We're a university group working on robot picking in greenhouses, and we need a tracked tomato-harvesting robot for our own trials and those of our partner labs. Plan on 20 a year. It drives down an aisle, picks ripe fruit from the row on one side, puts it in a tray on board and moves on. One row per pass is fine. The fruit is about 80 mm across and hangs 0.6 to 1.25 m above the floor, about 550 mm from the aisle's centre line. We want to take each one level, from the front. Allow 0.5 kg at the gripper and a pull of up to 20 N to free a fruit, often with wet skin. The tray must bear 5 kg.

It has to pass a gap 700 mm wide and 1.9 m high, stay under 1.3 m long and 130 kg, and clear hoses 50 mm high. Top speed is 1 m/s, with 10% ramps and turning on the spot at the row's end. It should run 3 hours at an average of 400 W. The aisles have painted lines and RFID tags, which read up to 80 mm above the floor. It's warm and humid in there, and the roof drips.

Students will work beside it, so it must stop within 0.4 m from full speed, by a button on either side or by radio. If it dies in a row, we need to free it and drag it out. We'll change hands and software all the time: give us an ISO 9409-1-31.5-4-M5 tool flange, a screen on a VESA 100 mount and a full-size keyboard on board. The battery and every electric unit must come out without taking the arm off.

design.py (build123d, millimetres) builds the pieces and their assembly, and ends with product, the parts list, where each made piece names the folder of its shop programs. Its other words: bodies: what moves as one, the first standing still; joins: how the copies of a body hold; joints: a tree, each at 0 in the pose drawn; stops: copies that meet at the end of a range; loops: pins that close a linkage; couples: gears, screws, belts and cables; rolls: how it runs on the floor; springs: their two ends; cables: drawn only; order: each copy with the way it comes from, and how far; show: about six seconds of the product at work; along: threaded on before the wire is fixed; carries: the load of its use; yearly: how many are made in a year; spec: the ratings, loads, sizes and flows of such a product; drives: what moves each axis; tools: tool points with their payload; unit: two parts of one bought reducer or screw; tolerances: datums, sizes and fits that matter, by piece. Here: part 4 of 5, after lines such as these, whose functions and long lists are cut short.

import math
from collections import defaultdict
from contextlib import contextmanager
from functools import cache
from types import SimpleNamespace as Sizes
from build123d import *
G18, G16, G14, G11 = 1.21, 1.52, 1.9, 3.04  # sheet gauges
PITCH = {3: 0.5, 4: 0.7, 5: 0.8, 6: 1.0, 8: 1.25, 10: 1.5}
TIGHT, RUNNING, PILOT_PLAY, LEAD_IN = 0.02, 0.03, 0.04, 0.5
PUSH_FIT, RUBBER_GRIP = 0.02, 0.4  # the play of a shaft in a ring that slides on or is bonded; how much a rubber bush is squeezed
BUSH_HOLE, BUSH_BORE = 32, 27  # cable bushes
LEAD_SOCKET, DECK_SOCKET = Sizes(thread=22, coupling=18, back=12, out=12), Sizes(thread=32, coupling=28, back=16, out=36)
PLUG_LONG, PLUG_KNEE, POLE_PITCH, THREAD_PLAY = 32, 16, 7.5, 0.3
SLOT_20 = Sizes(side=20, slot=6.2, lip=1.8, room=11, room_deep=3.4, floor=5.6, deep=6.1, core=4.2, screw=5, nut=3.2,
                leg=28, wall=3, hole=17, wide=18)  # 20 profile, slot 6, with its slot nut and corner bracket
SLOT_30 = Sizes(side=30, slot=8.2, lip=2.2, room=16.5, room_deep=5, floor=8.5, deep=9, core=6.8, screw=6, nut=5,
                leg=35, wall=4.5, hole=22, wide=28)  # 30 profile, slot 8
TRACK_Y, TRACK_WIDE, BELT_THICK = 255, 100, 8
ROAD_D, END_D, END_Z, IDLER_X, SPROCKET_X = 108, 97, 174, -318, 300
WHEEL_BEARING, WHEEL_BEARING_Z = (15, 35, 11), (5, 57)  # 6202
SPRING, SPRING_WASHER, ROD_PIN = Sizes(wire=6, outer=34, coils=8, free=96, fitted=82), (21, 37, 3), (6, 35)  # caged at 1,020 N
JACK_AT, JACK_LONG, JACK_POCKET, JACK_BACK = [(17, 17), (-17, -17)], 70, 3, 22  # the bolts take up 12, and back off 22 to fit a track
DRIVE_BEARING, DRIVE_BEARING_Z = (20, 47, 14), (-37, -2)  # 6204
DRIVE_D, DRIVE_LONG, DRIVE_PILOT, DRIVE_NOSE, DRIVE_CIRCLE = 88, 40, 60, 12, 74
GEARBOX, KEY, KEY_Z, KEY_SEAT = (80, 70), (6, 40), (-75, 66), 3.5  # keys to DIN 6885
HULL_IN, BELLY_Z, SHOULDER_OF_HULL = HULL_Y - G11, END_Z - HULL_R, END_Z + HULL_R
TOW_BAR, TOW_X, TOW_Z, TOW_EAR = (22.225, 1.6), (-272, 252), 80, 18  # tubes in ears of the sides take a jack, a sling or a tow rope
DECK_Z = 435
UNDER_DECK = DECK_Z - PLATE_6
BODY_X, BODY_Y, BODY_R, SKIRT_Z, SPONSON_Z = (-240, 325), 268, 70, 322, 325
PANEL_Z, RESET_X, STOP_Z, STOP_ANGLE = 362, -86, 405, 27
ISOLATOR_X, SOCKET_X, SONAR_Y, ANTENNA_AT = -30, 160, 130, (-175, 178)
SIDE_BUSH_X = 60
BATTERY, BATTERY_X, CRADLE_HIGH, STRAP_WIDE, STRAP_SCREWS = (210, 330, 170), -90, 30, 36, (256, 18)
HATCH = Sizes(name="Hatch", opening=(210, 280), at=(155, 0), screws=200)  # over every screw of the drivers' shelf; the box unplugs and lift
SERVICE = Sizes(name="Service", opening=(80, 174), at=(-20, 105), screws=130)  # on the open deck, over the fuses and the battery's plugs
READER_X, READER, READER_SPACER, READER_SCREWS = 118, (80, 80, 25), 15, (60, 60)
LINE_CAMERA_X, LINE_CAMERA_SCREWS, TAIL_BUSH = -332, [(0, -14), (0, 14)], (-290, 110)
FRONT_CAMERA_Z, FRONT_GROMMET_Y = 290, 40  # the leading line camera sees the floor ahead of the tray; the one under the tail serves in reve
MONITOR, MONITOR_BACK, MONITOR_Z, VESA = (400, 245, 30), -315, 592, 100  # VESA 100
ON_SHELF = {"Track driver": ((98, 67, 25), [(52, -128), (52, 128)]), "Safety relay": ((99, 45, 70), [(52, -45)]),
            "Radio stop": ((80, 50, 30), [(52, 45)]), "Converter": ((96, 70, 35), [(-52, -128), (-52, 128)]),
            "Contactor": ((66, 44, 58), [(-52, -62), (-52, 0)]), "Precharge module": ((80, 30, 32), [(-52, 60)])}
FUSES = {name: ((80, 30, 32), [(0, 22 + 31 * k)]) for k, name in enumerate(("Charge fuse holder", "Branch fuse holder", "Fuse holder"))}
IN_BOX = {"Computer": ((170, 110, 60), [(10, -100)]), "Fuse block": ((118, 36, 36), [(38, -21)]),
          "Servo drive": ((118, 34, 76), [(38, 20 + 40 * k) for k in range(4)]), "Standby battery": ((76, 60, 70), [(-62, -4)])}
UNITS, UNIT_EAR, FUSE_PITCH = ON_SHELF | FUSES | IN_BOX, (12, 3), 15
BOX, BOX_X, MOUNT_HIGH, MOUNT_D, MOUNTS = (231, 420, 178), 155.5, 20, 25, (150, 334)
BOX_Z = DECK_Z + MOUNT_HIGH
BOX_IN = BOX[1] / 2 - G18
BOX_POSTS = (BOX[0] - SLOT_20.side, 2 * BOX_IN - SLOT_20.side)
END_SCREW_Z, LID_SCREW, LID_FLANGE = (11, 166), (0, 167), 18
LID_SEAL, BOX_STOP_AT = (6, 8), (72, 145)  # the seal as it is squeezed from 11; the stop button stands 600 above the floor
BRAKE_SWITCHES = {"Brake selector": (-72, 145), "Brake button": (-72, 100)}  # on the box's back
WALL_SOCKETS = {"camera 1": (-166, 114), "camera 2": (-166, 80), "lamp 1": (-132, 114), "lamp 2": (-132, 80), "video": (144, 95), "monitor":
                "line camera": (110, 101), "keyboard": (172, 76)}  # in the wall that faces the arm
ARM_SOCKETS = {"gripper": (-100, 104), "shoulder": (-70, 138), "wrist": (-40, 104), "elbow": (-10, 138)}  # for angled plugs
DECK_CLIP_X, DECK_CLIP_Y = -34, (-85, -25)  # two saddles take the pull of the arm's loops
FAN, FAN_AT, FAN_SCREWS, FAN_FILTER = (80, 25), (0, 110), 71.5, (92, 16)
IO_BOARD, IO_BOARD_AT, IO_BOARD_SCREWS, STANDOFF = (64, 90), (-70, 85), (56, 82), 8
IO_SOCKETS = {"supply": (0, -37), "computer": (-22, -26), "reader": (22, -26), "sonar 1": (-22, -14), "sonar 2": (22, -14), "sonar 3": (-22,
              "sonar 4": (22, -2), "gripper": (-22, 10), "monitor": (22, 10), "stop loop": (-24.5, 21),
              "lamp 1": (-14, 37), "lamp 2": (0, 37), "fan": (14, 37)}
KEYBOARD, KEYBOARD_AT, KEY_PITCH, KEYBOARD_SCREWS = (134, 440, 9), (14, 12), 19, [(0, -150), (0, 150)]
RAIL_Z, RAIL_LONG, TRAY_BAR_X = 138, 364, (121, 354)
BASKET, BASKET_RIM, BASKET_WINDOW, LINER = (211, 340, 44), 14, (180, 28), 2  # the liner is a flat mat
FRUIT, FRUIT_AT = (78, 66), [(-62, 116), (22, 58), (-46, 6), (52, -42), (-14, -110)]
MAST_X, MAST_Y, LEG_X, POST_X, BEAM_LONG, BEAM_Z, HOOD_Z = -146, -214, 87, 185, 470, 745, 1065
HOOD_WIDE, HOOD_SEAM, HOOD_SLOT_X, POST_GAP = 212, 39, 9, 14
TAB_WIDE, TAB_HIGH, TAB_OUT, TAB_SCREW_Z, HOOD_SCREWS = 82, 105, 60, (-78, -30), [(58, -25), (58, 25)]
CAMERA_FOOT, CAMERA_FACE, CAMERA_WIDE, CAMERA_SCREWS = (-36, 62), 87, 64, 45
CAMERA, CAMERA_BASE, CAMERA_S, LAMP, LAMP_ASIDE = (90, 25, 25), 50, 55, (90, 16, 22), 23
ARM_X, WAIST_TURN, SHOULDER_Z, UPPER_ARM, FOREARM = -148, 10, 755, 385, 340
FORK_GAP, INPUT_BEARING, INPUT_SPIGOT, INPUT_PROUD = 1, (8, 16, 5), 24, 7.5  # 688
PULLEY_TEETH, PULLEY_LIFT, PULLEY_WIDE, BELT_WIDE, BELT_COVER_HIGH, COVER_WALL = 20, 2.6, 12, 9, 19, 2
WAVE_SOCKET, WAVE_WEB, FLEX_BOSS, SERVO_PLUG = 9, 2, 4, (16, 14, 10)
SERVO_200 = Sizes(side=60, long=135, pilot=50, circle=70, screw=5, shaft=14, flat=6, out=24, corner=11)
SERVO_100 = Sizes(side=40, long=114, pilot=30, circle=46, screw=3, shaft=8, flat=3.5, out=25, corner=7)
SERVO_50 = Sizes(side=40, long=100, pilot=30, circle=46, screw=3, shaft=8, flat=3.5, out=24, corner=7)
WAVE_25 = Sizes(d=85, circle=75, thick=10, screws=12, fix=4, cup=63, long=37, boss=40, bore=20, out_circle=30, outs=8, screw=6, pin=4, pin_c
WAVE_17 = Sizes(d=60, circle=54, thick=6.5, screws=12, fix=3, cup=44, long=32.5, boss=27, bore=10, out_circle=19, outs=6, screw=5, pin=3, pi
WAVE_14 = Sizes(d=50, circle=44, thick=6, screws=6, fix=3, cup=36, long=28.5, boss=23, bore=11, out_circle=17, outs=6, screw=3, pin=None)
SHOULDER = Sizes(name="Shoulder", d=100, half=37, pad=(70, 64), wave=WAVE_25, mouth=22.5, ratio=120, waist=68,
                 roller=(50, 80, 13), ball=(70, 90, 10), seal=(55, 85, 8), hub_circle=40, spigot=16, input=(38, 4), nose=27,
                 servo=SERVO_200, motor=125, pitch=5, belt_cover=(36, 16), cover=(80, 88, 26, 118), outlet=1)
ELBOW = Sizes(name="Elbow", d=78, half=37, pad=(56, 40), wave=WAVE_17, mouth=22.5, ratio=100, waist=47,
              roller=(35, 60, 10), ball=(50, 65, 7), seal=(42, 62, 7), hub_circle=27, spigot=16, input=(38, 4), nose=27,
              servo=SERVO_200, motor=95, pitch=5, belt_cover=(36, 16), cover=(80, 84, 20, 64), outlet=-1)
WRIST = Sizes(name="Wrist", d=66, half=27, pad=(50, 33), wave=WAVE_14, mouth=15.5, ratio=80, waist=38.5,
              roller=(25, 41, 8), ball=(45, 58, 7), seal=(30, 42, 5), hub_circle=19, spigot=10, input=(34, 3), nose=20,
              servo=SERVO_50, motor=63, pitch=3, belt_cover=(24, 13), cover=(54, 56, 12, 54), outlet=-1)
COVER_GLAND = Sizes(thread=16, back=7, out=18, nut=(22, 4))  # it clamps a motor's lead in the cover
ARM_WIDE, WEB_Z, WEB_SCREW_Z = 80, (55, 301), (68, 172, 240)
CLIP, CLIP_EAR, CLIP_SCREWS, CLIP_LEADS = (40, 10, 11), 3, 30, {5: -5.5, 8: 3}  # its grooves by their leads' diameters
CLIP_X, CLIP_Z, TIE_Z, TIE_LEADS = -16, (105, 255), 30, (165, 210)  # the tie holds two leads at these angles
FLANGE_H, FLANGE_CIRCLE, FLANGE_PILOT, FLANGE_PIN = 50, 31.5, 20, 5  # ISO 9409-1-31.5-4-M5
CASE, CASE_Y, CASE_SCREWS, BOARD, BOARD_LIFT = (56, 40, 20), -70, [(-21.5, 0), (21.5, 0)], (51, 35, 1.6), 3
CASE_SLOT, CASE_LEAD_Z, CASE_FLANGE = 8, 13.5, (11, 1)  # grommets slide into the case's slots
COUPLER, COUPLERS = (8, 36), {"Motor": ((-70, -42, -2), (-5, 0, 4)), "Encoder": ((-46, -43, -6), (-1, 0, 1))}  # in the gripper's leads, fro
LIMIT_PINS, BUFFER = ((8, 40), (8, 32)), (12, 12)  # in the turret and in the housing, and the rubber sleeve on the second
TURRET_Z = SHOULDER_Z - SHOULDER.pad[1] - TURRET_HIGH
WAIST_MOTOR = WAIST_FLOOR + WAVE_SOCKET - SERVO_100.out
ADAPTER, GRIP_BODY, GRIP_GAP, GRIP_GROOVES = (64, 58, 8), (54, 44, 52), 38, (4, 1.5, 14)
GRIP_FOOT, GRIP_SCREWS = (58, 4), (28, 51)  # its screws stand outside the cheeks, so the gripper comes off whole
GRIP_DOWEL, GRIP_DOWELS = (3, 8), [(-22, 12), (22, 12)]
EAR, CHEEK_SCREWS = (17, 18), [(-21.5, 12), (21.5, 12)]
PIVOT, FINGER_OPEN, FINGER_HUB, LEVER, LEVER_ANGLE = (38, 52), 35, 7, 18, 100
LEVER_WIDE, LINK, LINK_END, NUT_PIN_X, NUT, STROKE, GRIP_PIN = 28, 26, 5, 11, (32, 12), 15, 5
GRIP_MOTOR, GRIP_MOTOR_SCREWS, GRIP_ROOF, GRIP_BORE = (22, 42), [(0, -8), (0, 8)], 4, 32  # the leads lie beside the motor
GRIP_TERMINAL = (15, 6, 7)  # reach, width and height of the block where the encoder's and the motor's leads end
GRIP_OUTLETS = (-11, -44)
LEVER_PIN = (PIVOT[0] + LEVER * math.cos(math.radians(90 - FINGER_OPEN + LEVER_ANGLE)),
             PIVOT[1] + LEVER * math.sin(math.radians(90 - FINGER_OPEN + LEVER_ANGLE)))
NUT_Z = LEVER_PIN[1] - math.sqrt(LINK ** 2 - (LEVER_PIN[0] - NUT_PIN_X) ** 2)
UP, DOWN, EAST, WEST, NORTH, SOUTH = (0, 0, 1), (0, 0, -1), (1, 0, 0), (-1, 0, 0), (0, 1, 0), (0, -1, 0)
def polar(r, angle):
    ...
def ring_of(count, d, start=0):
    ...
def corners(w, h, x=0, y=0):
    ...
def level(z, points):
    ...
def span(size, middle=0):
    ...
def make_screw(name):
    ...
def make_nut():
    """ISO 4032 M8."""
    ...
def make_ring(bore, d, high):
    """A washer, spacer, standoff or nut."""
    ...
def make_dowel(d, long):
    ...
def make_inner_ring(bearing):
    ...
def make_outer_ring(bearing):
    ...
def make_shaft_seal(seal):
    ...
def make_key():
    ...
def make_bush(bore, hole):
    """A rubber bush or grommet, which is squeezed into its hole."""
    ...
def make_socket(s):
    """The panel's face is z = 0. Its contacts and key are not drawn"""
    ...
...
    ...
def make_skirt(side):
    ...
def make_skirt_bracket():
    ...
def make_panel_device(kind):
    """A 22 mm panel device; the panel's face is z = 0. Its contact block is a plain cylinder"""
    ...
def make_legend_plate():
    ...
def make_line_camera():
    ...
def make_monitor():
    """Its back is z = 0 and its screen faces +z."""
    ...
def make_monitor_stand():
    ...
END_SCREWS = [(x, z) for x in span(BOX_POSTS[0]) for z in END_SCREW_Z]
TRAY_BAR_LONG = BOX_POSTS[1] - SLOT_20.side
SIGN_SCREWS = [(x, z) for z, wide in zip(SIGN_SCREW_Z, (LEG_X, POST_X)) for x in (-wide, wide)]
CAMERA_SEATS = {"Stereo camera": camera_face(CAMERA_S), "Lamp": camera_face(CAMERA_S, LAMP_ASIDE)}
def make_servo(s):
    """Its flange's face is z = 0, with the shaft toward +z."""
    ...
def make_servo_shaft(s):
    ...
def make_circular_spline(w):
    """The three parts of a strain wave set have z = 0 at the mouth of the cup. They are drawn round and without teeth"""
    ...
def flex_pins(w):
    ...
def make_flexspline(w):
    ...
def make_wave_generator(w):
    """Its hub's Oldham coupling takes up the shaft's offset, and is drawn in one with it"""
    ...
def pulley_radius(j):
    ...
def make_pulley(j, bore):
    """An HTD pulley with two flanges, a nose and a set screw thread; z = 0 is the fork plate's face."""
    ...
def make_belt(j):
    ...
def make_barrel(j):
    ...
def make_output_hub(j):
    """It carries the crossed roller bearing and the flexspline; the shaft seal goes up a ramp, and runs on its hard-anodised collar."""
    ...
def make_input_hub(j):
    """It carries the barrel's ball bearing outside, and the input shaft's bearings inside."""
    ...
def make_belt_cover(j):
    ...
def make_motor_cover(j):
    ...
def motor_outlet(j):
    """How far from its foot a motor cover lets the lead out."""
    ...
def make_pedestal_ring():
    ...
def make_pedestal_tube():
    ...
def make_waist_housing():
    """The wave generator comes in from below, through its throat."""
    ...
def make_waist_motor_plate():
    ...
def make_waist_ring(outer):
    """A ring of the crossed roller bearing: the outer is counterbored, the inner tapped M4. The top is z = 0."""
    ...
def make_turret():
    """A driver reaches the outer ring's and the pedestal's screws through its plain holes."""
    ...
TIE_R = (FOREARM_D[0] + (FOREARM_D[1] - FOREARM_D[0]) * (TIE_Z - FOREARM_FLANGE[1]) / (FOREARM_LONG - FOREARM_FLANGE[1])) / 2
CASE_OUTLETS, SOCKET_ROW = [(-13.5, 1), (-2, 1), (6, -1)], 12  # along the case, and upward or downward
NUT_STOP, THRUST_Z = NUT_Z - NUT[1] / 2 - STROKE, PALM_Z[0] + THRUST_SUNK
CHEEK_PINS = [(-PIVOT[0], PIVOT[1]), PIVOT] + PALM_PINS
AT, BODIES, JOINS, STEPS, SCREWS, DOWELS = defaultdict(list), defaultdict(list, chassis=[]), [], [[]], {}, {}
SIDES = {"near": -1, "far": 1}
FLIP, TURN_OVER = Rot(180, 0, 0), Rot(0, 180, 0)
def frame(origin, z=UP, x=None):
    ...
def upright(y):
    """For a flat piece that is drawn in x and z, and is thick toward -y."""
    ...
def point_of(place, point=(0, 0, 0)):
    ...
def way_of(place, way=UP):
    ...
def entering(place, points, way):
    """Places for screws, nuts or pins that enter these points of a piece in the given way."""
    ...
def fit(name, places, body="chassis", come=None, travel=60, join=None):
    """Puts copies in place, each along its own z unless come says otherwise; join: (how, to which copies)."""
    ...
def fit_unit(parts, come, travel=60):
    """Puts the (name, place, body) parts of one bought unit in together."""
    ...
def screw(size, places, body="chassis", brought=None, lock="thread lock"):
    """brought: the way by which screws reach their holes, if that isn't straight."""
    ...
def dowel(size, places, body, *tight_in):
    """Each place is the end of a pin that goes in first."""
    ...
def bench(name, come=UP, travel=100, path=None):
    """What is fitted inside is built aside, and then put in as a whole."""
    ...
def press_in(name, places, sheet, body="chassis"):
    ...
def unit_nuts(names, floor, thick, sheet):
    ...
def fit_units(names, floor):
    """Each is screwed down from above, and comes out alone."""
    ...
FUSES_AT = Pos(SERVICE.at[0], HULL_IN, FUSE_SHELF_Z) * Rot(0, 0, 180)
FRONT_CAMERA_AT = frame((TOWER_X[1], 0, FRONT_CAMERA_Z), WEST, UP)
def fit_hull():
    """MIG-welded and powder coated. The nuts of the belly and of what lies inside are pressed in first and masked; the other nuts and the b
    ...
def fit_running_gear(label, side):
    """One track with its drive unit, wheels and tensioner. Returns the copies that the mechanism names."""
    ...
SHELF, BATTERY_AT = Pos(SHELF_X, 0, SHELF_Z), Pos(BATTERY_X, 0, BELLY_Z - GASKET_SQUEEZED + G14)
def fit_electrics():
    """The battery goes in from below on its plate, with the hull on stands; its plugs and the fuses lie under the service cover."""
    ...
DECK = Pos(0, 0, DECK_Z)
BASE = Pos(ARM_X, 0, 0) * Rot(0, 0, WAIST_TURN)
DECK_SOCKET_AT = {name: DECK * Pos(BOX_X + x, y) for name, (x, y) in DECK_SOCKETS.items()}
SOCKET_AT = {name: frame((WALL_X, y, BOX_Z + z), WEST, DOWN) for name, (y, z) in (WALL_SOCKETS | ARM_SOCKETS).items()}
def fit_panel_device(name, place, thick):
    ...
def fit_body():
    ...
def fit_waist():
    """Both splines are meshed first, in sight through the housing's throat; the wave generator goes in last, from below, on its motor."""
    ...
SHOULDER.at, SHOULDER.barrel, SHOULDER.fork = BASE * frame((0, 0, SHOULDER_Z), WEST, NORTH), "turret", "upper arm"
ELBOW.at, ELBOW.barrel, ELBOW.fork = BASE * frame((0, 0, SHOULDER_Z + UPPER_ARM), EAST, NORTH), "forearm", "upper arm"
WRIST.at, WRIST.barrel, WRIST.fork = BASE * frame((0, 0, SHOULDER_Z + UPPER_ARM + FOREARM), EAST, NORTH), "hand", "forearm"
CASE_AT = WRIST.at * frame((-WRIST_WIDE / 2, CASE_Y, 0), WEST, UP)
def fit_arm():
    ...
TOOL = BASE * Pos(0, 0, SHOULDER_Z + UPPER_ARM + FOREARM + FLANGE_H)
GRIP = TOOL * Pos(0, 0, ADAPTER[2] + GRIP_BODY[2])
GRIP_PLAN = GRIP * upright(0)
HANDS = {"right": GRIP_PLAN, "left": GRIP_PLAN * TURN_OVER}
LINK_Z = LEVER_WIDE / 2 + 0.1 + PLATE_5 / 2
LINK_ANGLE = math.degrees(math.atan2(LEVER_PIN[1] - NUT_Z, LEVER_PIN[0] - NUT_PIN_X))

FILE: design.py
COUPLER_AT = {name: BASE * Pos(0, 0, SHOULDER_Z + UPPER_ARM + FOREARM) * frame(*at) for name, at in COUPLERS.items()}


def fit_links(face, z):
    for hand, plan in HANDS.items():
        place = plan * Pos(NUT_PIN_X, NUT_Z, z if hand == "right" else -z) * Rot(0, 0, LINK_ANGLE)
        fit("Finger link", place, f"{hand} {face} link", way_of(GRIP_PLAN, (0, 0, z / abs(z))), 20)

def build_gripper():
    front, back = way_of(GRIP_PLAN), way_of(GRIP_PLAN, DOWN)
    body = fit("Gripper body", GRIP, "hand")
    fit_unit([("Gripper motor", GRIP * Pos(0, 0, -GRIP_ROOF), "hand"), ("Lead screw", GRIP, "lead screw")], DOWN, 110)
    screw("ISO4762 M3x8", entering(GRIP, level(0, GRIP_MOTOR_SCREWS), DOWN), "hand")
    fit("Grommet", entering(GRIP, [(-GRIP_BODY[0] / 2, 0, z) for z in GRIP_OUTLETS], EAST), "hand", travel=10, join=("press", body))
    with bench("gripper nut"):
        nut = fit("Gripper nut", GRIP_PLAN * Pos(0, NUT_Z), "gripper nut")
        fit("Link pin", [GRIP_PLAN * Pos(x, NUT_Z, -17.5) for x in span(2 * NUT_PIN_X)], "gripper nut", join=("press", nut))
    fit_unit([(f"Thrust bearing {race} washer", GRIP * Pos(0, 0, THRUST_Z), body) for race, body in (("shaft", "lead screw"), ("housing", "hand"))], UP)
    fit("Gripper palm", GRIP_PLAN, "hand", UP)
    fit_links("back", -LINK_Z)
    for hand, plan in HANDS.items():
        place = plan * Pos(*PIVOT) * Rot(0, 0, -FINGER_OPEN)
        with bench(f"{hand} finger", front, 50):
            finger = fit("Finger", place, f"{hand} finger")
            fit("Link pin", plan * Pos(*LEVER_PIN, -17.5), f"{hand} finger", join=("press", finger))
            fit("Finger pad", place, f"{hand} finger", way_of(place, WEST), join=("glue", finger))
    fit_links("front", LINK_Z)
    cheeks = [GRIP_PLAN * TURN_OVER * Pos(0, 0, GRIP_GAP / 2), GRIP_PLAN * Pos(0, 0, GRIP_GAP / 2)]
    with bench("back cheek", back):
        cheek = fit("Gripper cheek", cheeks[0], "hand")
        fit("Pivot pin", [GRIP_PLAN * Pos(*p, -22.5) for p in CHEEK_PINS], "hand", join=("press", cheek))
    fit("Front cheek", cheeks[1], "hand")
    for place in cheeks:
        screw("ISO7380 M4x12", entering(place, level(G11, CHEEK_SCREWS), DOWN), "hand")


def fit_gripper():
    """The gripper is built and tried on the bench. It goes onto the adapter's dowels as a whole, with four screws and two couplers."""
    fit("Flange pin", TOOL * Pos(*ring_of(1, FLANGE_CIRCLE, 45)[0], -6), "hand", join=("press", "Wrist barrel-1"))
    with bench("gripper adapter"):
        adapter = fit("Gripper adapter", TOOL, "hand")
        dowel(GRIP_DOWEL, entering(TOOL, level(ADAPTER[2] + 3 - GRIP_DOWEL[1], GRIP_DOWELS), DOWN), "hand", adapter)
    screw("ISO4762 M5x10", entering(TOOL, level(ADAPTER[2] - 5.2, ring_of(4, FLANGE_CIRCLE)), DOWN), "hand")
    with bench("gripper"):
        build_gripper()
    screw("ISO4762 M3x10", entering(TOOL, level(ADAPTER[2] + GRIP_FOOT[1], corners(*GRIP_SCREWS)), DOWN), "hand")
    for name, place in COUPLER_AT.items():
        fit(f"{name} coupler", place, "forearm", way_of(BASE, SOUTH))


def slide_in_nuts(s, places, come, travel):
    """Slot nuts go in from the profile's end, the farthest first."""
    for place in sorted(places, key=lambda p: p.position.dot(Vector(come))):
        fit(f"Slot nut M{s.screw}", place, come=come, travel=travel)


def upright_nut(bracket, s):
    return bracket * frame((0, 0, s.hole), EAST, UP)


def level_nut(bracket, s):
    return bracket * Pos(s.hole, 0, 0)


def screw_upright(brackets, s, size):
    screw(size, [upright_nut(b, s) * Pos(0, 0, s.wall) for b in brackets])


def screw_level(brackets, s, size):
    screw(size, [level_nut(b, s) * Pos(0, 0, s.wall) for b in brackets])


HOODS = {side: Pos(MAST_X + side * POST_X, MAST_Y, HOOD_Z) * Rot(0, 0, 90 - 90 * side) for side in (-1, 1)}
HEADS = {side: hood * Pos(HOOD_SCREWS[0][0], 0, 0) * Rot(0, 0, side * 90) for side, hood in HOODS.items()}


def fit_mast():
    s, half, mast = SLOT_30, SLOT_30.side / 2, Pos(MAST_X, MAST_Y, 0)
    feet = {side: [mast * frame((side * LEG_X, way[1] * half, DECK_Z), UP, way) for way in (SOUTH, NORTH)] for side in HOODS}
    knees = {side: mast * frame((side * (POST_X + half), 0, BEAM_Z + half), UP, (side, 0, 0)) for side in HOODS}
    sign = [mast * frame((x, -half, z), SOUTH, UP) for x, z in SIGN_SCREWS]
    tabs = {side: [hood * frame((half, 0, z), EAST, UP) for z in TAB_SCREW_Z] for side, hood in HOODS.items()}
    with bench("mast"):
        fit("Mast beam", mast * Pos(0, 0, BEAM_Z))
        for k, side in enumerate(HOODS):
            slide_in_nuts(s, [level_nut(knees[side], s)], (side, 0, 0), 30)
            fit("Mast leg", mast * Pos(side * LEG_X, 0, BEAM_Z - half) * FLIP)
            screw("ISO4762 M8x35", mast * Pos(side * LEG_X, 0, BEAM_Z + half - s.deep))
            slide_in_nuts(s, [sign[k]] + [upright_nut(b, s) for b in feet[side]], DOWN, 70)
            fit("Corner bracket 30", feet[side], come=DOWN)
            screw_upright(feet[side], s, "ISO7380 M6x12")
            fit("Mast post", mast * Pos(side * POST_X, 0, BEAM_Z + half))
            screw("ISO4762 M8x35", mast * Pos(side * POST_X, 0, BEAM_Z - half + s.deep) * FLIP)
            slide_in_nuts(s, [sign[k + 2], upright_nut(knees[side], s)] + tabs[side], UP, 300)
            fit("Corner bracket 30", knees[side])
            screw_upright([knees[side]], s, "ISO7380 M6x12")
            screw_level([knees[side]], s, "ISO7380 M6x12")
    screw_level(feet[-1] + feet[1], s, "ISO7380 M6x10")
    fit("Sign", mast * upright(-half))
    screw("ISO7380 M6x10", [p * Pos(0, 0, G11) for p in sign])
    for label, (side, hood) in zip(("rear", "front"), HOODS.items()):
        fit("Hood tab", hood, come=(side, 0, 0))
        screw("ISO7380 M6x10", [p * Pos(0, 0, G11) for p in tabs[side]])
        with bench(f"{label} hood"):  # TIG-welded from outside, and dressed
            floor = fit("Hood floor", hood)
            roof = fit("Hood roof", hood, join=("weld", floor))
            for y, way in ((G16 - HOOD_WIDE / 2, SOUTH), (HOOD_WIDE / 2, NORTH)):
                fit("Open hood cheek" if side * y > 0 else "Hood cheek", hood * upright(y), come=way_of(hood, way), join=("weld", floor, roof))
        with bench(f"{label} camera head", NORTH, 150):
            bracket = fit("Camera bracket", HEADS[side])
            press_in("Clinch nut M5", entering(hood, level(G16 + G14, HOOD_SCREWS), DOWN), bracket)
            for name, face in CAMERA_SEATS.items():
                place = HEADS[side] * face.location
                fit(name, place)
                screw("ISO7380 M4x8", entering(place, [(x, 0, -G14) for x in span(CAMERA_SCREWS)], UP))
        screw("ISO7380 M5x10", entering(hood, level(-G11, HOOD_SCREWS), UP))


BOX_AT = Pos(BOX_X, 0, BOX_Z)
BOX_FLOOR, LID, IO_AT = BOX_AT * Pos(0, 0, G16), BOX_AT * Pos(0, 0, BOX[2]), BOX_AT * Pos(*IO_BOARD_AT, STANDOFF)
BASKET_AT = BOX_AT * Pos(BOX[0] / 2 + sum(TRAY_BAR_X) / 2, 0, RAIL_Z + SLOT_20.side / 2 - BASKET[2])


def fit_box():
    """To clear the hatch: lid off, two plugs inside and twelve at the wall undone, four screws out of the mounts, and the box lifts off with its tray."""
    s, half, x = SLOT_20, SLOT_20.side / 2, BOX[0] / 2
    ends = {side: BOX_AT * frame((0, side * BOX_IN, 0), (0, side, 0), (-side, 0, 0)) for side in (-1, 1)}
    knees = {y: [BOX_AT * frame((x, y, RAIL_Z + way[2] * half), way, EAST) for way in (UP, DOWN)] for y in span(BOX_POSTS[1])}
    fit("Rubber mount", [DECK * Pos(*p) for p in corners(*MOUNTS, BOX_X)])
    with bench("control box"):
        tub = fit("Box tub", BOX_AT)
        fit("Standoff", [BOX_AT * Pos(*p) for p in corners(*IO_BOARD_SCREWS, *IO_BOARD_AT)], come=DOWN, join=("press", tub))
        fit("Lead socket", list(SOCKET_AT.values()))
        fit("Panel nut", [place * Pos(0, 0, -G16) * FLIP for place in SOCKET_AT.values()], travel=20)
        fit("Box post", [BOX_FLOOR * Pos(*p) for p in corners(*BOX_POSTS)], travel=200)
        screw("ISO7380 M5x12", entering(BOX_AT, level(0, corners(*BOX_POSTS)), UP))
        nuts = [end * frame((a, z, 0), UP, NORTH) for end in ends.values() for a, z in END_SCREWS]
        slide_in_nuts(s, nuts + [upright_nut(b, s) for pair in knees.values() for b in pair], UP, 190)
        unit_nuts(IN_BOX, BOX_FLOOR, G16, tub)
        fit_units(IN_BOX, BOX_FLOOR)
        fit("Interface board", IO_AT, travel=190)
        screw("ISO7380 M3x8", entering(IO_AT, level(BOARD[2], corners(*IO_BOARD_SCREWS)), DOWN))
        fit("Lid seal", [LID * Pos(a, 0, -G18) for a in span(BOX[0] - 2 * G16 - LID_SEAL[0])], join=("glue", tub))
        fit("Box front", ends[-1])
        with bench("box back", NORTH):
            fit("Box back", ends[1])
            fit("Fan", ends[1] * Pos(*FAN_AT) * FLIP)
            fit("Fan filter", ends[1] * Pos(*FAN_AT, G18))
            screw("ISO7380 M4x16", entering(ends[1], level(G18 + 4, corners(FAN_SCREWS, FAN_SCREWS, *FAN_AT)), DOWN), lock="nylon patch")
            for name, at in ({"Stop button": BOX_STOP_AT} | BRAKE_SWITCHES).items():
                fit_panel_device(name, ends[1] * Pos(*at, G18), G18)
        screw("ISO7380 M5x6", [p * Pos(0, 0, G18) for p in nuts])
        with bench("tray frame", EAST):
            fit("Tray bar", [BOX_AT * frame((x + along, -TRAY_BAR_LONG / 2, RAIL_Z), NORTH, EAST) for along in TRAY_BAR_X])
            for y, pair in knees.items():
                out = (0, math.copysign(1, y), 0)
                fit("Tray rail", BOX_AT * frame((x, y, RAIL_Z), EAST, out), come=out)
                screw("ISO7380 M5x25", [BOX_AT * frame((x + along, y + out[1] * (half - s.deep), RAIL_Z), out) for along in TRAY_BAR_X])
                slide_in_nuts(s, [level_nut(b, s) for b in pair], WEST, 30)
                fit("Corner bracket 20", pair)
                screw_level(pair, s, "ISO7380 M5x8")
        screw_upright([b for pair in knees.values() for b in pair], s, "ISO7380 M5x8")
    screw("ISO7380 M6x10", entering(BOX_FLOOR, level(0, corners(*MOUNTS)), DOWN))
    for name, place in DECK_SOCKET_AT.items():
        fit(f"{name.title()} plug", place * Pos(0, 0, DECK_SOCKET.out), travel=180)
    for name, sockets in (("Lead plug", WALL_SOCKETS), ("Angled plug", ARM_SOCKETS)):
        fit(name, [SOCKET_AT[lead] * Pos(0, 0, LEAD_SOCKET.out) for lead in sockets])
    with bench("lid"):
        lid = fit("Box lid", LID)
        press_in("Clinch nut M5", [end * Pos(*LID_SCREW, -G18) * FLIP for end in ends.values()], lid)
        fit("Keyboard", LID * Pos(*KEYBOARD_AT))
        screw("ISO7380 M4x8", entering(LID * Pos(*KEYBOARD_AT), level(-G18, KEYBOARD_SCREWS), UP))
    screw("ISO7380 M5x6", [end * Pos(*LID_SCREW, G18) for end in ends.values()])
    basket = fit("Basket", BASKET_AT, travel=80, join=("rests", "Tray bar-1", "Tray bar-2"))
    liner = fit("Basket liner", BASKET_AT * Pos(0, 0, G18), join=("rests", basket))
    fit("Tomato", [BASKET_AT * Pos(*p, G18 + LINER) for p in FRUIT_AT], join=("rests", liner))


fit_hull()
GEAR = [fit_running_gear(label, side) for label, side in SIDES.items()]
fit_electrics()
fit_body()
WAIST = fit_waist()
fit_arm()
fit_gripper()
fit_box()
fit_mast()


def copies(name, piece):
    return [place * piece for place in AT[name]]


def screws(name):
    return copies(name, make_screw(SCREWS[name]))


def dowels(name):
    return copies(name, make_dowel(*DOWELS[name]))


# ---------------------------------------------------------------- cables
RED, DARK, GREY, LIGHT, YELLOW, USB_BLUE = "red plastic", "black rubber", "#8e908c plastic", "white plastic", "yellow plastic", "#2451b5 plastic"
CABLES = []


def spot(body, place, point, way):
    return [body, point_of(place, point), [round(v, 4) for v in Vector(way_of(place, way)).normalized()]]


def laid(d, *corners, body="chassis", place=Location()):
    """A run from corner to corner, with bends of over three diameters. Its ties and plugs are not drawn"""
    points = [Vector(p) for p in corners]
    ways = [(b - a).normalized() for a, b in zip(points, points[1:])]
    spots = [(points[0], ways[0])]
    for point, a, b in zip(points[1:], ways, ways[1:]):
        back = 3.3 * d * math.tan(math.radians(a.get_angle(b)) / 2)
        spots += [(point - a * back, a), (point + b * back, b)]
    spots.append((points[-1], ways[-1]))
    return [spot(body, place, p, way) for (p, way), (last, _) in zip(spots, [(Vector(0, 0, -1e3), 0)] + spots) if (p - last).length > 1]


def cable(d, finish, *runs):
    CABLES.append({"d": d, "finish": finish, "through": [s for run in runs for s in run]})


def wire(d, finish, *corners):
    cable(d, finish, laid(d, *corners))


def terminal(name, k=0, across=0, along=0):
    (long, _, high), places = UNITS[name]
    floor = SHELF if name in ON_SHELF else FUSES_AT if name in FUSES else BOX_FLOOR
    return point_of(floor, (places[k][0] - long / 2 + UNIT_EAR[0] + 7.5 + along, places[k][1] + across, high - 1))


def fuse_way(k):
    return terminal("Fuse block", 0, 10, k * FUSE_PITCH)


def socket(name):
    return point_of(IO_AT, (*IO_SOCKETS[name], BOARD[2]))


def at_height(z, *points):
    return [(x, y, z) for x, y, *_ in points]


def arch(a, b, z, *by):
    """Up from a, across at height z, and down to b."""
    return [a, *at_height(z, a, *by, b), b]


def pole(name, k, z):
    """One of the nine groups of contacts in a deck connector, z above the deck."""
    return point_of(DECK_SOCKET_AT[name], ((k % 3 - 1) * POLE_PITCH, (1 - k // 3) * POLE_PITCH, z))


def riser(name, k, d, finish, start, low, high, *end):
    """The hull's lead goes from the last point of start across at the low level and up into the deck's socket;
    the box's lead rises from the plug, and goes across at the high level to its end."""
    under, over = pole(name, k, -DECK_SOCKET.back), pole(name, k, DECK_SOCKET.out + PLUG_LONG)
    wire(d, finish, *start, *at_height(low, start[-1], under), under)
    wire(d, finish, over, *at_height(high, over, *end[:-1] or end), end[-1])


def from_wall(name, d, finish, end):
    """From a socket in the box's wall across to a terminal, and down onto it. Returns the end of the plug outside."""
    x, y, z = point_of(SOCKET_AT[name], (0, 0, -LEAD_SOCKET.back))
    turn = [(x + 4 * d, y, z)] * (abs(y - end[1]) > 1)
    wire(d, finish, (x, y, z), *turn, *at_height(z, end), end)
    return point_of(SOCKET_AT[name], (PLUG_LONG, 0, LEAD_SOCKET.out + PLUG_KNEE) if name in ARM_SOCKETS else (0, 0, LEAD_SOCKET.out + PLUG_LONG))


def from_skirt(start, side, dx, dz, turn_y, end):
    """From a panel device along the sponson, in through the hull's side, and down onto a terminal."""
    return [*start, *at_height(PANEL_Z + dz, (SIDE_BUSH_X + dx, start[-1][1]), (SIDE_BUSH_X + dx, side * turn_y), end), end]


AISLE_X, SKIRT_IN = 32, BODY_Y - 28
PLUS, MINUS, CHARGE = (Vector(point_of(BATTERY_AT, (x, y, BATTERY[2] + high))) for x, y, high in ((72, 68, 16), (80, 36, 16), (45, 56, 10)))


def relay(across, row=0):
    return terminal("Safety relay", 0, across, 5.5 * row - 2.5)


def box_back(at, aside=0):
    """Behind a device on the box's back."""
    return BOX_X - at[0] + aside, BOX_IN + G18 - 34, BOX_Z + at[1]


def wire_hull():
    fuse, branch, charge = ([terminal(name, 0, across) for across in (7, -1, -7)] for name in ("Fuse holder", "Branch fuse holder", "Charge fuse holder"))
    first, second = (lambda across, k=k: terminal("Contactor", k, across) for k in (1, 0))
    wire(6, RED, *arch(PLUS, fuse[0], 360))
    wire(6, RED, *from_skirt([(ISOLATOR_X + 9.5, SKIRT_IN + 6, PANEL_Z + 5)], 1, -5, 5, fuse[2][1], fuse[2]))
    wire(6, RED, *from_skirt([(ISOLATOR_X + 9.5, SKIRT_IN - 2, PANEL_Z - 3)], 1, 5, -3, 80, first(9)))
    wire(6, RED, *arch(first(-15), second(3), 339))
    wire(6, RED, *arch(first(-9), terminal("Precharge module", 0, -8), 339))
    wire(6, RED, *arch(terminal("Precharge module", 0, -2), second(9), 372))
    wire(6, RED, *arch(first(3), branch[0], 358))
    wire(3, RED, *from_skirt([(SOCKET_X - 9.5, SKIRT_IN + 2, PANEL_Z + 7)], 1, 4, 7, charge[2][1], charge[2]))
    wire(3, RED, *arch(charge[0], CHARGE + (0, 5, 0), 348))
    wire(3, DARK, *from_skirt([(SOCKET_X - 9.5, SKIRT_IN - 4, PANEL_Z - 7)], 1, -4, -7, 50, CHARGE - (0, 5, 0)))
    wire(3, YELLOW, *from_skirt([(SOCKET_X - 9.5, SKIRT_IN + 9, PANEL_Z)], 1, -10, 0, -14, relay(16, 1)))
    for k, side in enumerate(SIDES.values()):
        wire(6, RED, *arch(second(-15 + 12 * k), terminal("Track driver", k, -12 * side), 353 + 30 * k))
        wire(6, DARK, *arch(MINUS + (8 * side, -4, 0), terminal("Track driver", k, -4 * side), 343 + 44 * k))
        wire(3, RED, *arch(branch[1 + k], terminal("Converter", k, -20 * side), 394 - 46 * k))
        wire(3, DARK, *arch(MINUS + (8 * side, 5, 0), terminal("Converter", k, -10 * side), 320 + 6 * k, (44, 90 * side)))
        wire(3, YELLOW, *arch(relay(8 * k - 16, 1), terminal("Track driver", k, 16 * side), 358 + 4 * k))
        x, y = SPROCKET_X - 238, side * (HULL_IN - DRIVE_LONG - GEARBOX[1] / 2)
        for d, plug, aisle, across in ((9, (x, y - 5 * side, END_Z + 8), AISLE_X, 8), (5, (x, y + 6 * side, END_Z - 10), AISLE_X + 10, 22)):
            wire(d, DARK, plug, *arch((aisle, *plug[1:]), terminal("Track driver", k, across * side), 330))
    wire(4, GREY, *arch(terminal("Track driver", 0, 20), terminal("Track driver", 1, -20), 403))
    wire(3, RED, *arch(terminal("Track driver", 0, -27, 3), terminal("Track driver", 1, 27), 372, (160, -140), (160, 140)))
    wire(4, DARK, *arch(terminal("Converter", 0, 0), relay(-16), 358))
    wire(3, YELLOW, *arch(relay(0), first(15), 340))
    wire(3, YELLOW, *arch(relay(4), terminal("Precharge module", 0, 4), 358))
    wire(3, YELLOW, *arch(terminal("Precharge module", 0, 9), second(15), 378))
    wire(4, YELLOW, *arch(terminal("Radio stop"), relay(16), 352))
    wire(3, DARK, *arch((*ANTENNA_AT, DECK_Z - 14), terminal("Radio stop", 0, 12), 410, (-100, 4), (30, 4), (60, 57)))
    corner = Vector(panel_places(-1)[2][1]) - Vector(panel_places(-1)[2][2]) * 28 - (0, 0, 9.5)
    wire(4, YELLOW, *from_skirt([corner, *at_height(PANEL_Z + 3, corner)], -1, 3, 3, 90, relay(-12)))
    wire(4, YELLOW, *from_skirt([(RESET_X + 9.5, -SKIRT_IN, PANEL_Z - 2)], -1, -3, -2, 70, relay(-8)))


def wire_risers():
    """From the hull to the control box: power through one connector, signals through the other."""
    riser("power", 0, 6, RED, [terminal("Contactor", 0, -9)], 396, 524, fuse_way(0))
    riser("power", 2, 6, DARK, [MINUS + (0, -4, 0)], 371, 524, fuse_way(1))
    riser("power", 6, 6, DARK, [(ARM_X, 0, TURRET_Z + WAIST_MOTOR - SERVO_100.long)], 372, 590, terminal("Servo drive", 0, -1))
    riser("power", 3, 4, DARK, [terminal("Converter", 0, -20)], 380, 558, terminal("Computer", 0, 42))
    riser("power", 1, 4, DARK, [terminal("Converter", 1, 10)], 395, 578, socket("supply"))
    riser("power", 4, 4, YELLOW, [relay(-4)], 392, 584, socket("stop loop"))
    riser("power", 5, 4, YELLOW, [relay(8)], 399, 595, terminal("Servo drive", 0, 11, 3))
    selector = box_back(BRAKE_SWITCHES["Brake selector"], -6)
    riser("power", 8, 3, RED, [terminal("Track driver", 0, -27, -3)], 368, selector[2], (selector[0], 120), selector)
    riser("signal", 0, 4, GREY, [terminal("Track driver", 1, -26)], 393, 530, terminal("Computer", 0, 32))
    button = box_back(BOX_STOP_AT)
    riser("signal", 8, 4, YELLOW, [relay(12)], 384, button[2], (button[0], 140), button)
    plug = (READER_X, 0, BELLY_Z - READER_SPACER + 6)
    riser("signal", 3, 3, GREY, [plug, *at_height(140, plug, (AISLE_X + 4, 0))], 408, 544, socket("reader"))
    sonars = [(x, way, side) for x, way in ((BODY_X[0] + 14, 1), (BODY_X[1] - 14, -1)) for side in (-1, 1)]
    for k, ((x, way, side), n, low, high) in enumerate(zip(sonars, (6, 7, 2, 5), (386, 386, 392, 403), (612, 616, 539, 564))):
        start = at_height(PANEL_Z, (x, side * (SONAR_Y - 9.5)), (x, side * 3), (x + 56 * way, side * 3))
        riser("signal", n, 3, GREY, start, low, high, socket(f"sonar {k + 1}"))
    start = [point_of(FRONT_CAMERA_AT, p) for p in ((0, 21, -18), (0, FRONT_GROMMET_Y, -18), (0, FRONT_GROMMET_Y, 18))]
    riser("signal", 1, 3, DARK, start, 394, 535, terminal("Computer", 0, -21))
    riser("signal", 4, 3, YELLOW, [relay(0, 1)], 388, 574, terminal("Computer", 0, 17))


def wire_box():
    for k in range(4):
        wire(7, DARK, *arch(fuse_way(5 - k), terminal("Servo drive", k, -9), 579 - 8 * k))
    for k in range(3):
        wire(4, GREY, *arch(terminal("Servo drive", k, 11, -3), terminal("Servo drive", k + 1, 6), 564))
    wire(4, GREY, *arch(terminal("Computer", 0, 22), terminal("Servo drive", 0, 6), 549))
    wire(3, GREY, *arch(terminal("Computer", 0, 12), socket("computer"), 541))
    fan = (BOX_X - FAN[0] / 2, BOX_IN - FAN[1] / 2, BOX_Z + FAN_AT[1] - 30)
    for finish, aside in ((RED, Vector(-1.25, -2.5)), (DARK, Vector(1.25, 0))):
        end = Vector(socket("fan")) + (aside.X, 0)
        wire(1.5, finish, *at_height(fan[2], (fan[0], fan[1] + aside.Y), (end.X, fan[1] + aside.Y), end), end)
    selector, button = (box_back(at) for at in BRAKE_SWITCHES.values())
    wire(3, RED, *arch(terminal("Computer", 0, 48), terminal("Standby battery", 0, -20), 536))
    wire(3, RED, terminal("Standby battery", 0, 20), *at_height(button[2], terminal("Standby battery", 0, 20), (button[0] - 4, 150)), Vector(button) - (4, 0, 0))
    wire(3, RED, *[Vector(p) + (5, y, -z) for p, y, z in ((button, 0, 0), (button, -14, 0), (selector, -14, 6), (selector, 0, 6))])
    for k, (x, z) in enumerate(((-3, 5), (6, 0), (3, 5), (0, 0))):
        end, back = terminal("Servo drive", k, 11, -3 + 6 * (k > 0)), Vector(selector) + (x, 0, z)
        wire(3, RED, back, back - (0, 14 + 4 * k, 0), *at_height(back.Z, end), end)
    back, plugs, on_deck = MONITOR_BACK + 8, MONITOR_Z - 60, DECK_Z + 3.5
    for name, d, start, end in (  # they rise short of the service cover, and leave it free
            ("video", 5, [(back, 128, plugs), (back + 45, 128, plugs), *at_height(on_deck, (back + 45, 128), (-100, 128))], terminal("Computer", 0, 2)),
            ("monitor", 4, [(back, 90, plugs), (back + 17, 90, plugs), *at_height(on_deck, (back + 17, 90), (-100, 90))], socket("monitor")),
            ("line camera", 3.5, [*at_height(UNDER_DECK - 20, (LINE_CAMERA_X + 20, 0), (TAIL_BUSH[0], 0), TAIL_BUSH),
                                  *at_height(DECK_Z + 16, TAIL_BUSH, (-100, TAIL_BUSH[1]))], terminal("Computer", 0, -6))):
        x, y, z = from_wall(name, d, DARK, end)
        wire(d, DARK, *start, *at_height(z, start[-1], *[(x - 30, y)] * (y != start[-1][1]), (x, y)))
    (a, b, c), (x, y, z) = point_of(LID, (KEYBOARD_AT[0], KEYBOARD_AT[1] + KEYBOARD[1] / 2, 4)), from_wall("keyboard", 3, DARK, terminal("Computer", 0, -13))
    wire(3, DARK, (a, b, c), (a, b + 12, c), *at_height(z, (a, b + 12), (x - 12, b + 12), (x - 12, y), (x, y)))
    for k, (side, hood) in enumerate(HOODS.items()):
        for n, (name, d, finish, end) in enumerate((("camera", 4, USB_BLUE, terminal("Computer", 0, -36 - 8 * k)), ("lamp", 3, DARK, socket(f"lamp {k + 1}")))):
            face, (a, b, c) = HEADS[side] * list(CAMERA_SEATS.values())[n].location, from_wall(f"{name} {k + 1}", d, finish, end)
            plug, out = (point_of(face, (CAMERA_FACE - CAMERA_S + 5, 0, -behind)) for behind in (0, 16 + 6 * n))
            drop, x = point_of(hood, (HOOD_SLOT_X, side * (19 + 6 * n), out[2] - HOOD_Z)), -20 - 8 * k - 16 * n
            wire(d, finish, plug, out, drop, *at_height(BEAM_Z - 4 + 8 * k, drop, (x, drop[1])), *at_height(c, (x, drop[1]), (x, b)), (a, b, c))


def on_arm(body, *spots):
    """Points and directions in the arm's own frame, whose x is the pitch joints' axis."""
    return [spot(body, BASE, point, way) for point, way in spots]


def motor_lead(j):
    z, way = motor_outlet(j), (0, j.outlet, 0)
    return [spot(j.fork, j.cover_at, (0, j.outlet * y, z), way) for y in (SERVO_PLUG[1] / 2, j.cover[1] / 2 + COVER_GLAND.out + 1)]


def wire_arm():
    """The leads are tied to the forearm and clamped to the upper arm. They pass the elbow on its axis, where bending it takes no length;
    their free loops give what the shoulder and the waist take, and end under saddles on the deck, from where they rise to their plugs."""
    elbow, wrist = SHOULDER_Z + UPPER_ARM, SHOULDER_Z + UPPER_ARM + FOREARM
    ties = [(*polar(TIE_R + 2.5, angle), elbow + ELBOW.pad[1] + TIE_Z) for angle in TIE_LEADS]

    def clips(side, d, heights=CLIP_Z[::-1]):
        x, y = -side * (CLIP_X + CLIP_LEADS[d]), side * (ARM_WIDE / 2 + G14 + d / 2)
        return [((x, y, SHOULDER_Z + z + end), DOWN) for z in heights for end in (8, -8)]

    def past_elbow(side, tie):
        return (on_arm("forearm", ((*tie[:2], tie[2] + 8), DOWN), (tie, DOWN), ((-52, 6 * side, elbow + 40), (-0.6, 0, -1)))
                + on_arm("upper arm", ((-60, 6 * side, elbow), (0, 0.3 * side, -1)), ((-50, 50 * side, elbow - 48), (0.4, 0.5 * side, -1))))

    def to_plug(name, d, finish, end):
        """Through the nearer saddle, and up."""
        x, y, z = from_wall(name, min(d, 6), finish, end)
        across, low = min(DECK_CLIP_Y, key=lambda middle: abs(middle - y)) + CLIP_LEADS[d], DECK_Z + d / 2
        return laid(d, (DECK_CLIP_X - 8, across, low), (x, across, low), (x, across, low + 28)) + [spot("chassis", Location(), (x, y, z), UP)]

    def loop(x, y, *low):
        return [spot("turret", Location(), (x - 44, y - 6, 722), (1, 0, -0.5))] + on_deck(((x + 16, y - 20, 668), (0, -0.2, -1)), ((x - 50, y - 30, 585), (-0.8, -0.2, -1)), *low)

    def on_deck(*spots):
        return [spot("chassis", Location(), point, way) for point, way in spots]

    cable(8, DARK, motor_lead(SHOULDER), on_arm("upper arm", ((92, 0, 785), DOWN)), loop(8, 4, ((-96, -78, 490), (0, -0.3, -1))),
          to_plug("shoulder", 8, DARK, terminal("Servo drive", 1, -1)))
    cable(8, DARK, motor_lead(ELBOW), on_arm("upper arm", ((-50, 50, 930), (1, 0.4, -0.8)), *clips(1, 8, CLIP_Z[:1]), ((44, 60, 790), (0.8, 0, -1))),
          loop(2, 40, ((-84, -18, 484), (0, -0.2, -1))), to_plug("elbow", 8, DARK, terminal("Servo drive", 2, -1)))
    cable(5, DARK, motor_lead(WRIST), on_arm("forearm", ((-40, 10, wrist - 165), (0.2, 0, -1))), past_elbow(1, ties[0]),
          on_arm("upper arm", *clips(1, 5), ((54, 62, 796), (0.8, 0, -1))), loop(0, 52, ((-72, -31, 474), (0, -0.3, -1))),
          to_plug("wrist", 5, DARK, terminal("Servo drive", 3, -1)))
    x, deep = CASE_OUTLETS[2][0], CASE_LEAD_Z
    cable(5, GREY, [spot("forearm", CASE_AT, (x, y, z), SOUTH) for y, z in ((0, 9), (4 - CASE[1] / 2, deep), (-CASE[1] / 2 - 3, deep))], past_elbow(-1, ties[1]),
          on_arm("upper arm", *clips(-1, 5)), on_arm("turret", ((-22, -76, 765), DOWN), ((-10, -90, 665), (0.3, 0, -1))),
          on_deck(((-190, -140, 540), (-0.3, -0.3, -1)), ((-140, -120, 446), (1, 0.4, -0.1))), to_plug("gripper", 5, GREY, socket("gripper")))
    (reach, _, high), (upper, lower), face = GRIP_TERMINAL, GRIP_OUTLETS, GRIP_BODY[0] / 2
    ends = ([((-face - 8, 0, lower), EAST), ((-reach, 0, lower), EAST)],
            [((-face - 8, 0, upper), EAST), ((5 - face, 0, upper), EAST), ((2 - reach, 0, upper - 9), DOWN), ((2 - reach, 0, high - GRIP_ROOF - GRIP_MOTOR[1]), DOWN)])
    for (x, _), coupler, out, end in zip(CASE_OUTLETS, COUPLER_AT.values(), ((-104, -26, wrist + 36), (-86, -28, wrist + 58)), ends):
        cable(3, LIGHT, [spot("forearm", CASE_AT, (x, 6, BOARD_LIFT + BOARD[2]), UP), spot("forearm", CASE_AT, (x, CASE[1] / 2 - 3, deep), NORTH),
                         spot("forearm", CASE_AT, (x, CASE[1] / 2 + 2, deep), NORTH)],
              [spot("forearm", coupler, (0, 0, z), UP) for z in span(COUPLER[1] + 2)], on_arm("forearm", (out, UP)), [spot("hand", GRIP, *at) for at in end])


wire_hull()
wire_risers()
wire_box()
wire_arm()


def made(folder, material, finish, **more):
    return {"folder": folder, "material": material, "finish": finish, **more}


def bought(sold_as, finish=None, grams=None, **more):
    return {key: value for key, value in {"bought": sold_as, "finish": finish, "grams": grams, **more}.items() if value}


def female(points, way, d, depth):
    return [{"male": False, "d": d, "pitch": PITCH[d], "from": list(p), "to": list(Vector(p) + Vector(way) * depth)} for p in points]


def male(d, pitch, start, end):
    return [{"male": True, "d": d, "pitch": pitch, "from": [0, 0, start], "to": [0, 0, end]}]


def nut_thread(d, pitch, start, end):
    return [{**thread, "male": False} for thread in male(d, pitch, start, end)]


def socket_threads(s):
    return male(s.thread, 1, 0, -s.back) + male(s.coupling, 1, 3, s.out)


def plug_thread(s):
    return nut_thread(s.coupling, 1, -8, 0)


def pulley_thread(j, bore):
    return female([(bore / 2, 0, PULLEY_LIFT + PULLEY_WIDE / 2)], EAST, j.input[1], pulley_radius(j) - bore / 2)


def seat(d, z, **more):
    """A bearing's seat or journal on the z axis, held to IT6 about its size as drawn."""
    return {"at": [d / 2, 0, z], "size": "JS6", "ra": 0.8, **more}


def register(d, z, size, **more):
    """A bore or pilot on the z axis that centres a reducer."""
    return {"at": [d / 2, 0, z], "size": size, "position": 0.025, **more}

def pin_places(w, z):
    """The holes of a flexspline's dowels."""
    return [{"at": [*point, z], "d": w.pin - TIGHT, "position": 0.025} for point in flex_pins(w)] if w.pin else []


def hinge(name, on, moves, place, axis=None, **more):
    return {"name": name, "type": "hinge", "on": on, "moves": moves, "at": point_of(place), "axis": axis or way_of(place), **more}


def spindle(body, on, place, axis=None):
    return hinge(body, on, body, place, axis)


STEEL, STAINLESS, ACETAL = "mild steel S235", "stainless steel 303", "acetal (POM)"
ALLOY, SHEET_ALLOY, PROFILE = "aluminium 6061-T6", "aluminium 5052-H32", "aluminium 6063-T6"
BLACK, WHITE, BLUE, BARE, BLACK_ANODISED = "#17171a paint", "white paint", "#5b9fd8 paint", "aluminium", "#1c1c20 anodised aluminium"
TRACK = "endless rubber track 100 x 41.2 x 40, made to order, steel corded, spliced with a steel lacing, with guide lugs and 80 moulded ribs of grey non-marking rubber"
TRACK_MOTOR = "servo gear motor 48 V 400 W with right-angle planetary gearbox 16:1, 18 N m at 187 rpm, encoder and brake 0.32 N m"
GRIPPER_MOTOR = "DC gear motor 22 mm 12 V 10 W 0.1 N m 900 rpm with encoder and M6x1 lead screw shaft"
SERVO_NAMES = {watts: f"servo motor 48 V {watts} W {torque} N m 3000 rpm with absolute encoder and brake {brake} N m"
               for watts, torque, brake in ((50, 0.16, 0.32), (100, 0.32, 0.32), (200, 0.64, 1.3))}
LEAN, ACROSS = way_of(SHOULDER.at), way_of(GRIP_PLAN)  # the pitch joints lean the arm toward +y
ARM_AXES = [(SHOULDER, "turret", "upper arm", 90, 54, 100, 60), (ELBOW, "upper arm", "forearm", 135, 24, 40, 90), (WRIST, "forearm", "hand", 110, 7.8, 12, 120)]
LINKS = [(hand, face, plan, z if hand == "right" else -z) for hand, plan in HANDS.items() for face, z in (("front", LINK_Z), ("back", -LINK_Z))]
AISLE_STEP, PICK_ANGLE = 400, 15
SPROCKET_TURN = round(math.degrees(AISLE_STEP / (END_D / 2 + BELT_THICK / 2)))


if __name__ == "__main__":
    assembly = Compound(children=[
        *copies("Hull shell", make_hull_shell()),  # Hull shell
        *copies("Hull side", make_hull_side()),  # Hull side
        *copies("End wall", make_end_wall(camera=False)),  # End wall
        *copies("Front wall", make_end_wall(camera=True)),  # Front wall
        *copies("Tow bar", make_tow_bar()),  # Tow bar
        *copies("Tube plug", make_bush(0, TOW_BAR[0] - 2 * TOW_BAR[1])),  # Tube plug
        *copies("Sponson", make_sponson()),  # Sponson
        *copies("Deck lug", make_deck_lug()),  # Deck lug
        *copies("Battery strap", make_battery_strap()),  # Battery strap
        *copies("Belly plate", make_belly_plate()),  # Belly plate
        *copies("Belly gasket", make_belly_gasket()),  # Belly gasket
        *copies("Battery cradle", make_battery_cradle()),  # Battery cradle
        *copies("Strap pad", make_strap_pad()),  # Strap pad
        *copies("Shelf", make_shelf()),  # Shelf
        *copies("Fuse shelf", make_fuse_shelf()),  # Fuse shelf
        *copies("Reader spacer", make_reader_spacer()),  # Reader spacer
        *copies("Landmark reader", make_landmark_reader()),  # Landmark reader
        *copies("Battery", make_battery()),  # Battery
        *copies("Track driver", make_unit("Track driver")),  # Track driver
        *copies("Safety relay", make_unit("Safety relay")),  # Safety relay
        *copies("Radio stop", make_unit("Radio stop")),  # Radio stop
        *copies("Converter", make_unit("Converter")),  # Converter
        *copies("Contactor", make_unit("Contactor")),  # Contactor
        *copies("Fuse holder", make_unit("Fuse holder")),  # Fuse holder
        *copies("Branch fuse holder", make_unit("Branch fuse holder")),  # Branch fuse holder
        *copies("Charge fuse holder", make_unit("Charge fuse holder")),  # Charge fuse holder
        *copies("Precharge module", make_unit("Precharge module")),  # Precharge module
        *copies("Fuse block", make_fuse_block()),  # Fuse block
        *copies("Computer", make_unit("Computer")),  # Computer
        *copies("Servo drive", make_unit("Servo drive")),  # Servo drive
        *copies("Standby battery", make_unit("Standby battery")),  # Standby battery
        *copies("Drive housing", make_drive_housing()),  # Drive housing
        *copies("Drive shaft", make_drive_shaft()),  # Drive shaft
        *copies("Bearing spacer", make_bearing_spacer()),  # Bearing spacer
        *copies("Shaft washer", make_shaft_washer()),  # Shaft washer
        *copies("Key", make_key()),  # Key
        *copies("Track motor", make_track_motor()),  # Track motor
        *copies("Track motor output", make_track_motor_output()),  # Track motor output
        *copies("Sprocket", make_sprocket()),  # Sprocket
        *copies("Sprocket flange", make_sprocket_flange()),  # Sprocket flange
        *copies("Inner track plate", make_inner_track_plate()),  # Inner track plate
        *copies("Outer track plate", make_outer_track_plate()),  # Outer track plate
        *copies("Plate spacer", make_plate_spacer()),  # Plate spacer
        *copies("Stub axle", make_stub_axle()),  # Stub axle
        *copies("Idler slider", make_idler_slider()),  # Idler slider
        *copies("Tension spring", make_tension_spring()),  # Tension spring
        *copies("Abutment", make_abutment()),  # Abutment
        *copies("Guide rod", make_guide_rod()),  # Guide rod
        *copies("Guide block", make_guide_block()),  # Guide block
        *copies("Guide bush", make_guide_bush()),  # Guide bush
        *copies("Spring washer", make_ring(*SPRING_WASHER)),  # Spring washer
        *copies("Jack bolt", make_screw(f"ISO4017 M8x{JACK_LONG}")),  # Jack bolt
        *copies("Lock nut", make_nut()),  # Lock nut
        *copies("Road wheel", make_wheel(ROAD_D)),  # Road wheel
        *copies("Idler", make_wheel(END_D)),  # Idler
        *copies("Hub cap", make_hub_cap()),  # Hub cap
        *copies("Axle washer", make_ring(6.4, 18, 1.6)),  # Axle washer
        *copies("Wheel bearing inner ring", make_inner_ring(WHEEL_BEARING)),  # Wheel bearing inner ring
        *copies("Wheel bearing outer ring", make_outer_ring(WHEEL_BEARING)),  # Wheel bearing outer ring
        *copies("Drive bearing inner ring", make_inner_ring(DRIVE_BEARING)),  # Drive bearing inner ring
        *copies("Drive bearing outer ring", make_outer_ring(DRIVE_BEARING)),  # Drive bearing outer ring
        *copies("Input bearing inner ring", make_inner_ring(INPUT_BEARING)),  # Input bearing inner ring
        *copies("Input bearing outer ring", make_outer_ring(INPUT_BEARING)),  # Input bearing outer ring
        *copies("Track", make_track()),  # Track
        *copies("Track cleat", make_track_cleat()),  # Track cleat
        *copies("Track lacing", make_track_lacing()),  # Track lacing
        *copies("Deck", make_deck()),  # Deck
        *copies("Hatch cover", make_hatch_cover(HATCH)),  # Hatch cover
        *copies("Hatch gasket", make_hatch_gasket(HATCH)),  # Hatch gasket
        *copies("Service cover", make_hatch_cover(SERVICE)),  # Service cover
        *copies("Service gasket", make_hatch_gasket(SERVICE)),  # Service gasket
        *copies("Near skirt", make_skirt(-1)),  # Near skirt
        *copies("Far skirt", make_skirt(1)),  # Far skirt
        *copies("Skirt bracket", make_skirt_bracket()),  # Skirt bracket
        *copies("Sonar", make_panel_device("Sonar")),  # Sonar
        *copies("Stop button", make_panel_device("Stop button")),  # Stop button
        *copies("Reset button", make_panel_device("Reset button")),  # Reset button
        *copies("Isolator", make_panel_device("Isolator")),  # Isolator
        *copies("Charging socket", make_panel_device("Charging socket")),  # Charging socket
        *copies("Antenna", make_panel_device("Antenna")),  # Antenna
        *copies("Brake selector", make_panel_device("Brake selector")),  # Brake selector
        *copies("Brake button", make_panel_device("Brake button")),  # Brake button
        *copies("Legend plate", make_legend_plate()),  # Legend plate
        *copies("Panel nut", make_ring(22, 28, 3)),  # Panel nut
        *copies("Cable bush", make_bush(BUSH_BORE, BUSH_HOLE)),  # Cable bush
        *copies("Power socket", make_socket(DECK_SOCKET)),  # Power socket
        *copies("Signal socket", make_socket(DECK_SOCKET)),  # Signal socket
        *copies("Socket nut", make_ring(DECK_SOCKET.thread, 38, 4)),  # Socket nut
        *copies("Power plug", make_plug(DECK_SOCKET)),  # Power plug
        *copies("Signal plug", make_plug(DECK_SOCKET)),  # Signal plug
        *copies("Lead socket", make_socket(LEAD_SOCKET)),  # Lead socket
        *copies("Lead plug", make_plug(LEAD_SOCKET)),  # Lead plug
        *copies("Angled plug", make_plug(LEAD_SOCKET, angled=True)),  # Angled plug
        *copies("Line camera", make_line_camera()),  # Line camera
        *copies("Monitor", make_monitor()),  # Monitor
        *copies("Monitor stand", make_monitor_stand()),  # Monitor stand
        *copies("Pedestal ring", make_pedestal_ring()),  # Pedestal ring
        *copies("Pedestal tube", make_pedestal_tube()),  # Pedestal tube
        *copies("Waist housing", make_waist_housing()),  # Waist housing
        *copies("Waist motor plate", make_waist_motor_plate()),  # Waist motor plate
        *copies("Waist buffer", make_ring(LIMIT_PINS[1][0] - RUBBER_GRIP, *BUFFER)),  # Waist buffer
        *copies("Turret", make_turret()),  # Turret
        *copies("Waist bearing inner ring", make_waist_ring(False)),  # Waist bearing inner ring
        *copies("Waist bearing outer ring", make_waist_ring(True)),  # Waist bearing outer ring
        *copies("Waist motor", make_servo(SERVO_100)),  # Waist motor
        *copies("Waist motor shaft", make_servo_shaft(SERVO_100)),  # Waist motor shaft
        *copies("Waist circular spline", make_circular_spline(WAVE_17)),  # Waist circular spline
        *copies("Waist flexspline", make_flexspline(WAVE_17)),  # Waist flexspline
        *copies("Waist wave generator", make_wave_generator(WAVE_17)),  # Waist wave generator
        *copies("Shoulder motor", make_servo(SERVO_200)),  # Shoulder motor
        *copies("Shoulder motor shaft", make_servo_shaft(SERVO_200)),  # Shoulder motor shaft
        *copies("Shoulder circular spline", make_circular_spline(WAVE_25)),  # Shoulder circular spline
        *copies("Shoulder flexspline", make_flexspline(WAVE_25)),  # Shoulder flexspline
        *copies("Shoulder wave generator", make_wave_generator(WAVE_25)),  # Shoulder wave generator
        *copies("Elbow motor", make_servo(SERVO_200)),  # Elbow motor
        *copies("Elbow motor shaft", make_servo_shaft(SERVO_200)),  # Elbow motor shaft
        *copies("Elbow circular spline", make_circular_spline(WAVE_17)),  # Elbow circular spline
        *copies("Elbow flexspline", make_flexspline(WAVE_17)),  # Elbow flexspline
        *copies("Elbow wave generator", make_wave_generator(WAVE_17)),  # Elbow wave generator
        *copies("Wrist motor", make_servo(SERVO_50)),  # Wrist motor
        *copies("Wrist motor shaft", make_servo_shaft(SERVO_50)),  # Wrist motor shaft
        *copies("Wrist circular spline", make_circular_spline(WAVE_14)),  # Wrist circular spline
        *copies("Wrist flexspline", make_flexspline(WAVE_14)),  # Wrist flexspline
        *copies("Wrist wave generator", make_wave_generator(WAVE_14)),  # Wrist wave generator
        *copies("Shoulder barrel", make_barrel(SHOULDER)),  # Shoulder barrel
        *copies("Shoulder output hub", make_output_hub(SHOULDER)),  # Shoulder output hub
        *copies("Shoulder input hub", make_input_hub(SHOULDER)),  # Shoulder input hub
        *copies("Shoulder crossed roller bearing inner ring", make_inner_ring(SHOULDER.roller)),  # Shoulder crossed roller bearing inner ring
        *copies("Shoulder ball bearing inner ring", make_inner_ring(SHOULDER.ball)),  # Shoulder ball bearing inner ring
        *copies("Shoulder crossed roller bearing outer ring", make_outer_ring(SHOULDER.roller)),  # Shoulder crossed roller bearing outer ring
        *copies("Shoulder ball bearing outer ring", make_outer_ring(SHOULDER.ball)),  # Shoulder ball bearing outer ring
        *copies("Shoulder seal", make_shaft_seal(SHOULDER.seal)),  # Shoulder seal
        *copies("Shoulder pulley", make_pulley(SHOULDER, INPUT_BEARING[0])),  # Shoulder pulley
        *copies("Shoulder motor pulley", make_pulley(SHOULDER, SHOULDER.servo.shaft)),  # Shoulder motor pulley
        *copies("Shoulder belt", make_belt(SHOULDER)),  # Shoulder belt
        *copies("Shoulder belt cover", make_belt_cover(SHOULDER)),  # Shoulder belt cover
        *copies("Shoulder motor cover", make_motor_cover(SHOULDER)),  # Shoulder motor cover
        *copies("Elbow barrel", make_barrel(ELBOW)),  # Elbow barrel
        *copies("Elbow output hub", make_output_hub(ELBOW)),  # Elbow output hub
        *copies("Elbow input hub", make_input_hub(ELBOW)),  # Elbow input hub
        *copies("Elbow crossed roller bearing inner ring", make_inner_ring(ELBOW.roller)),  # Elbow crossed roller bearing inner ring
        *copies("Elbow ball bearing inner ring", make_inner_ring(ELBOW.ball)),  # Elbow ball bearing inner ring
        *copies("Elbow crossed roller bearing outer ring", make_outer_ring(ELBOW.roller)),  # Elbow crossed roller bearing outer ring
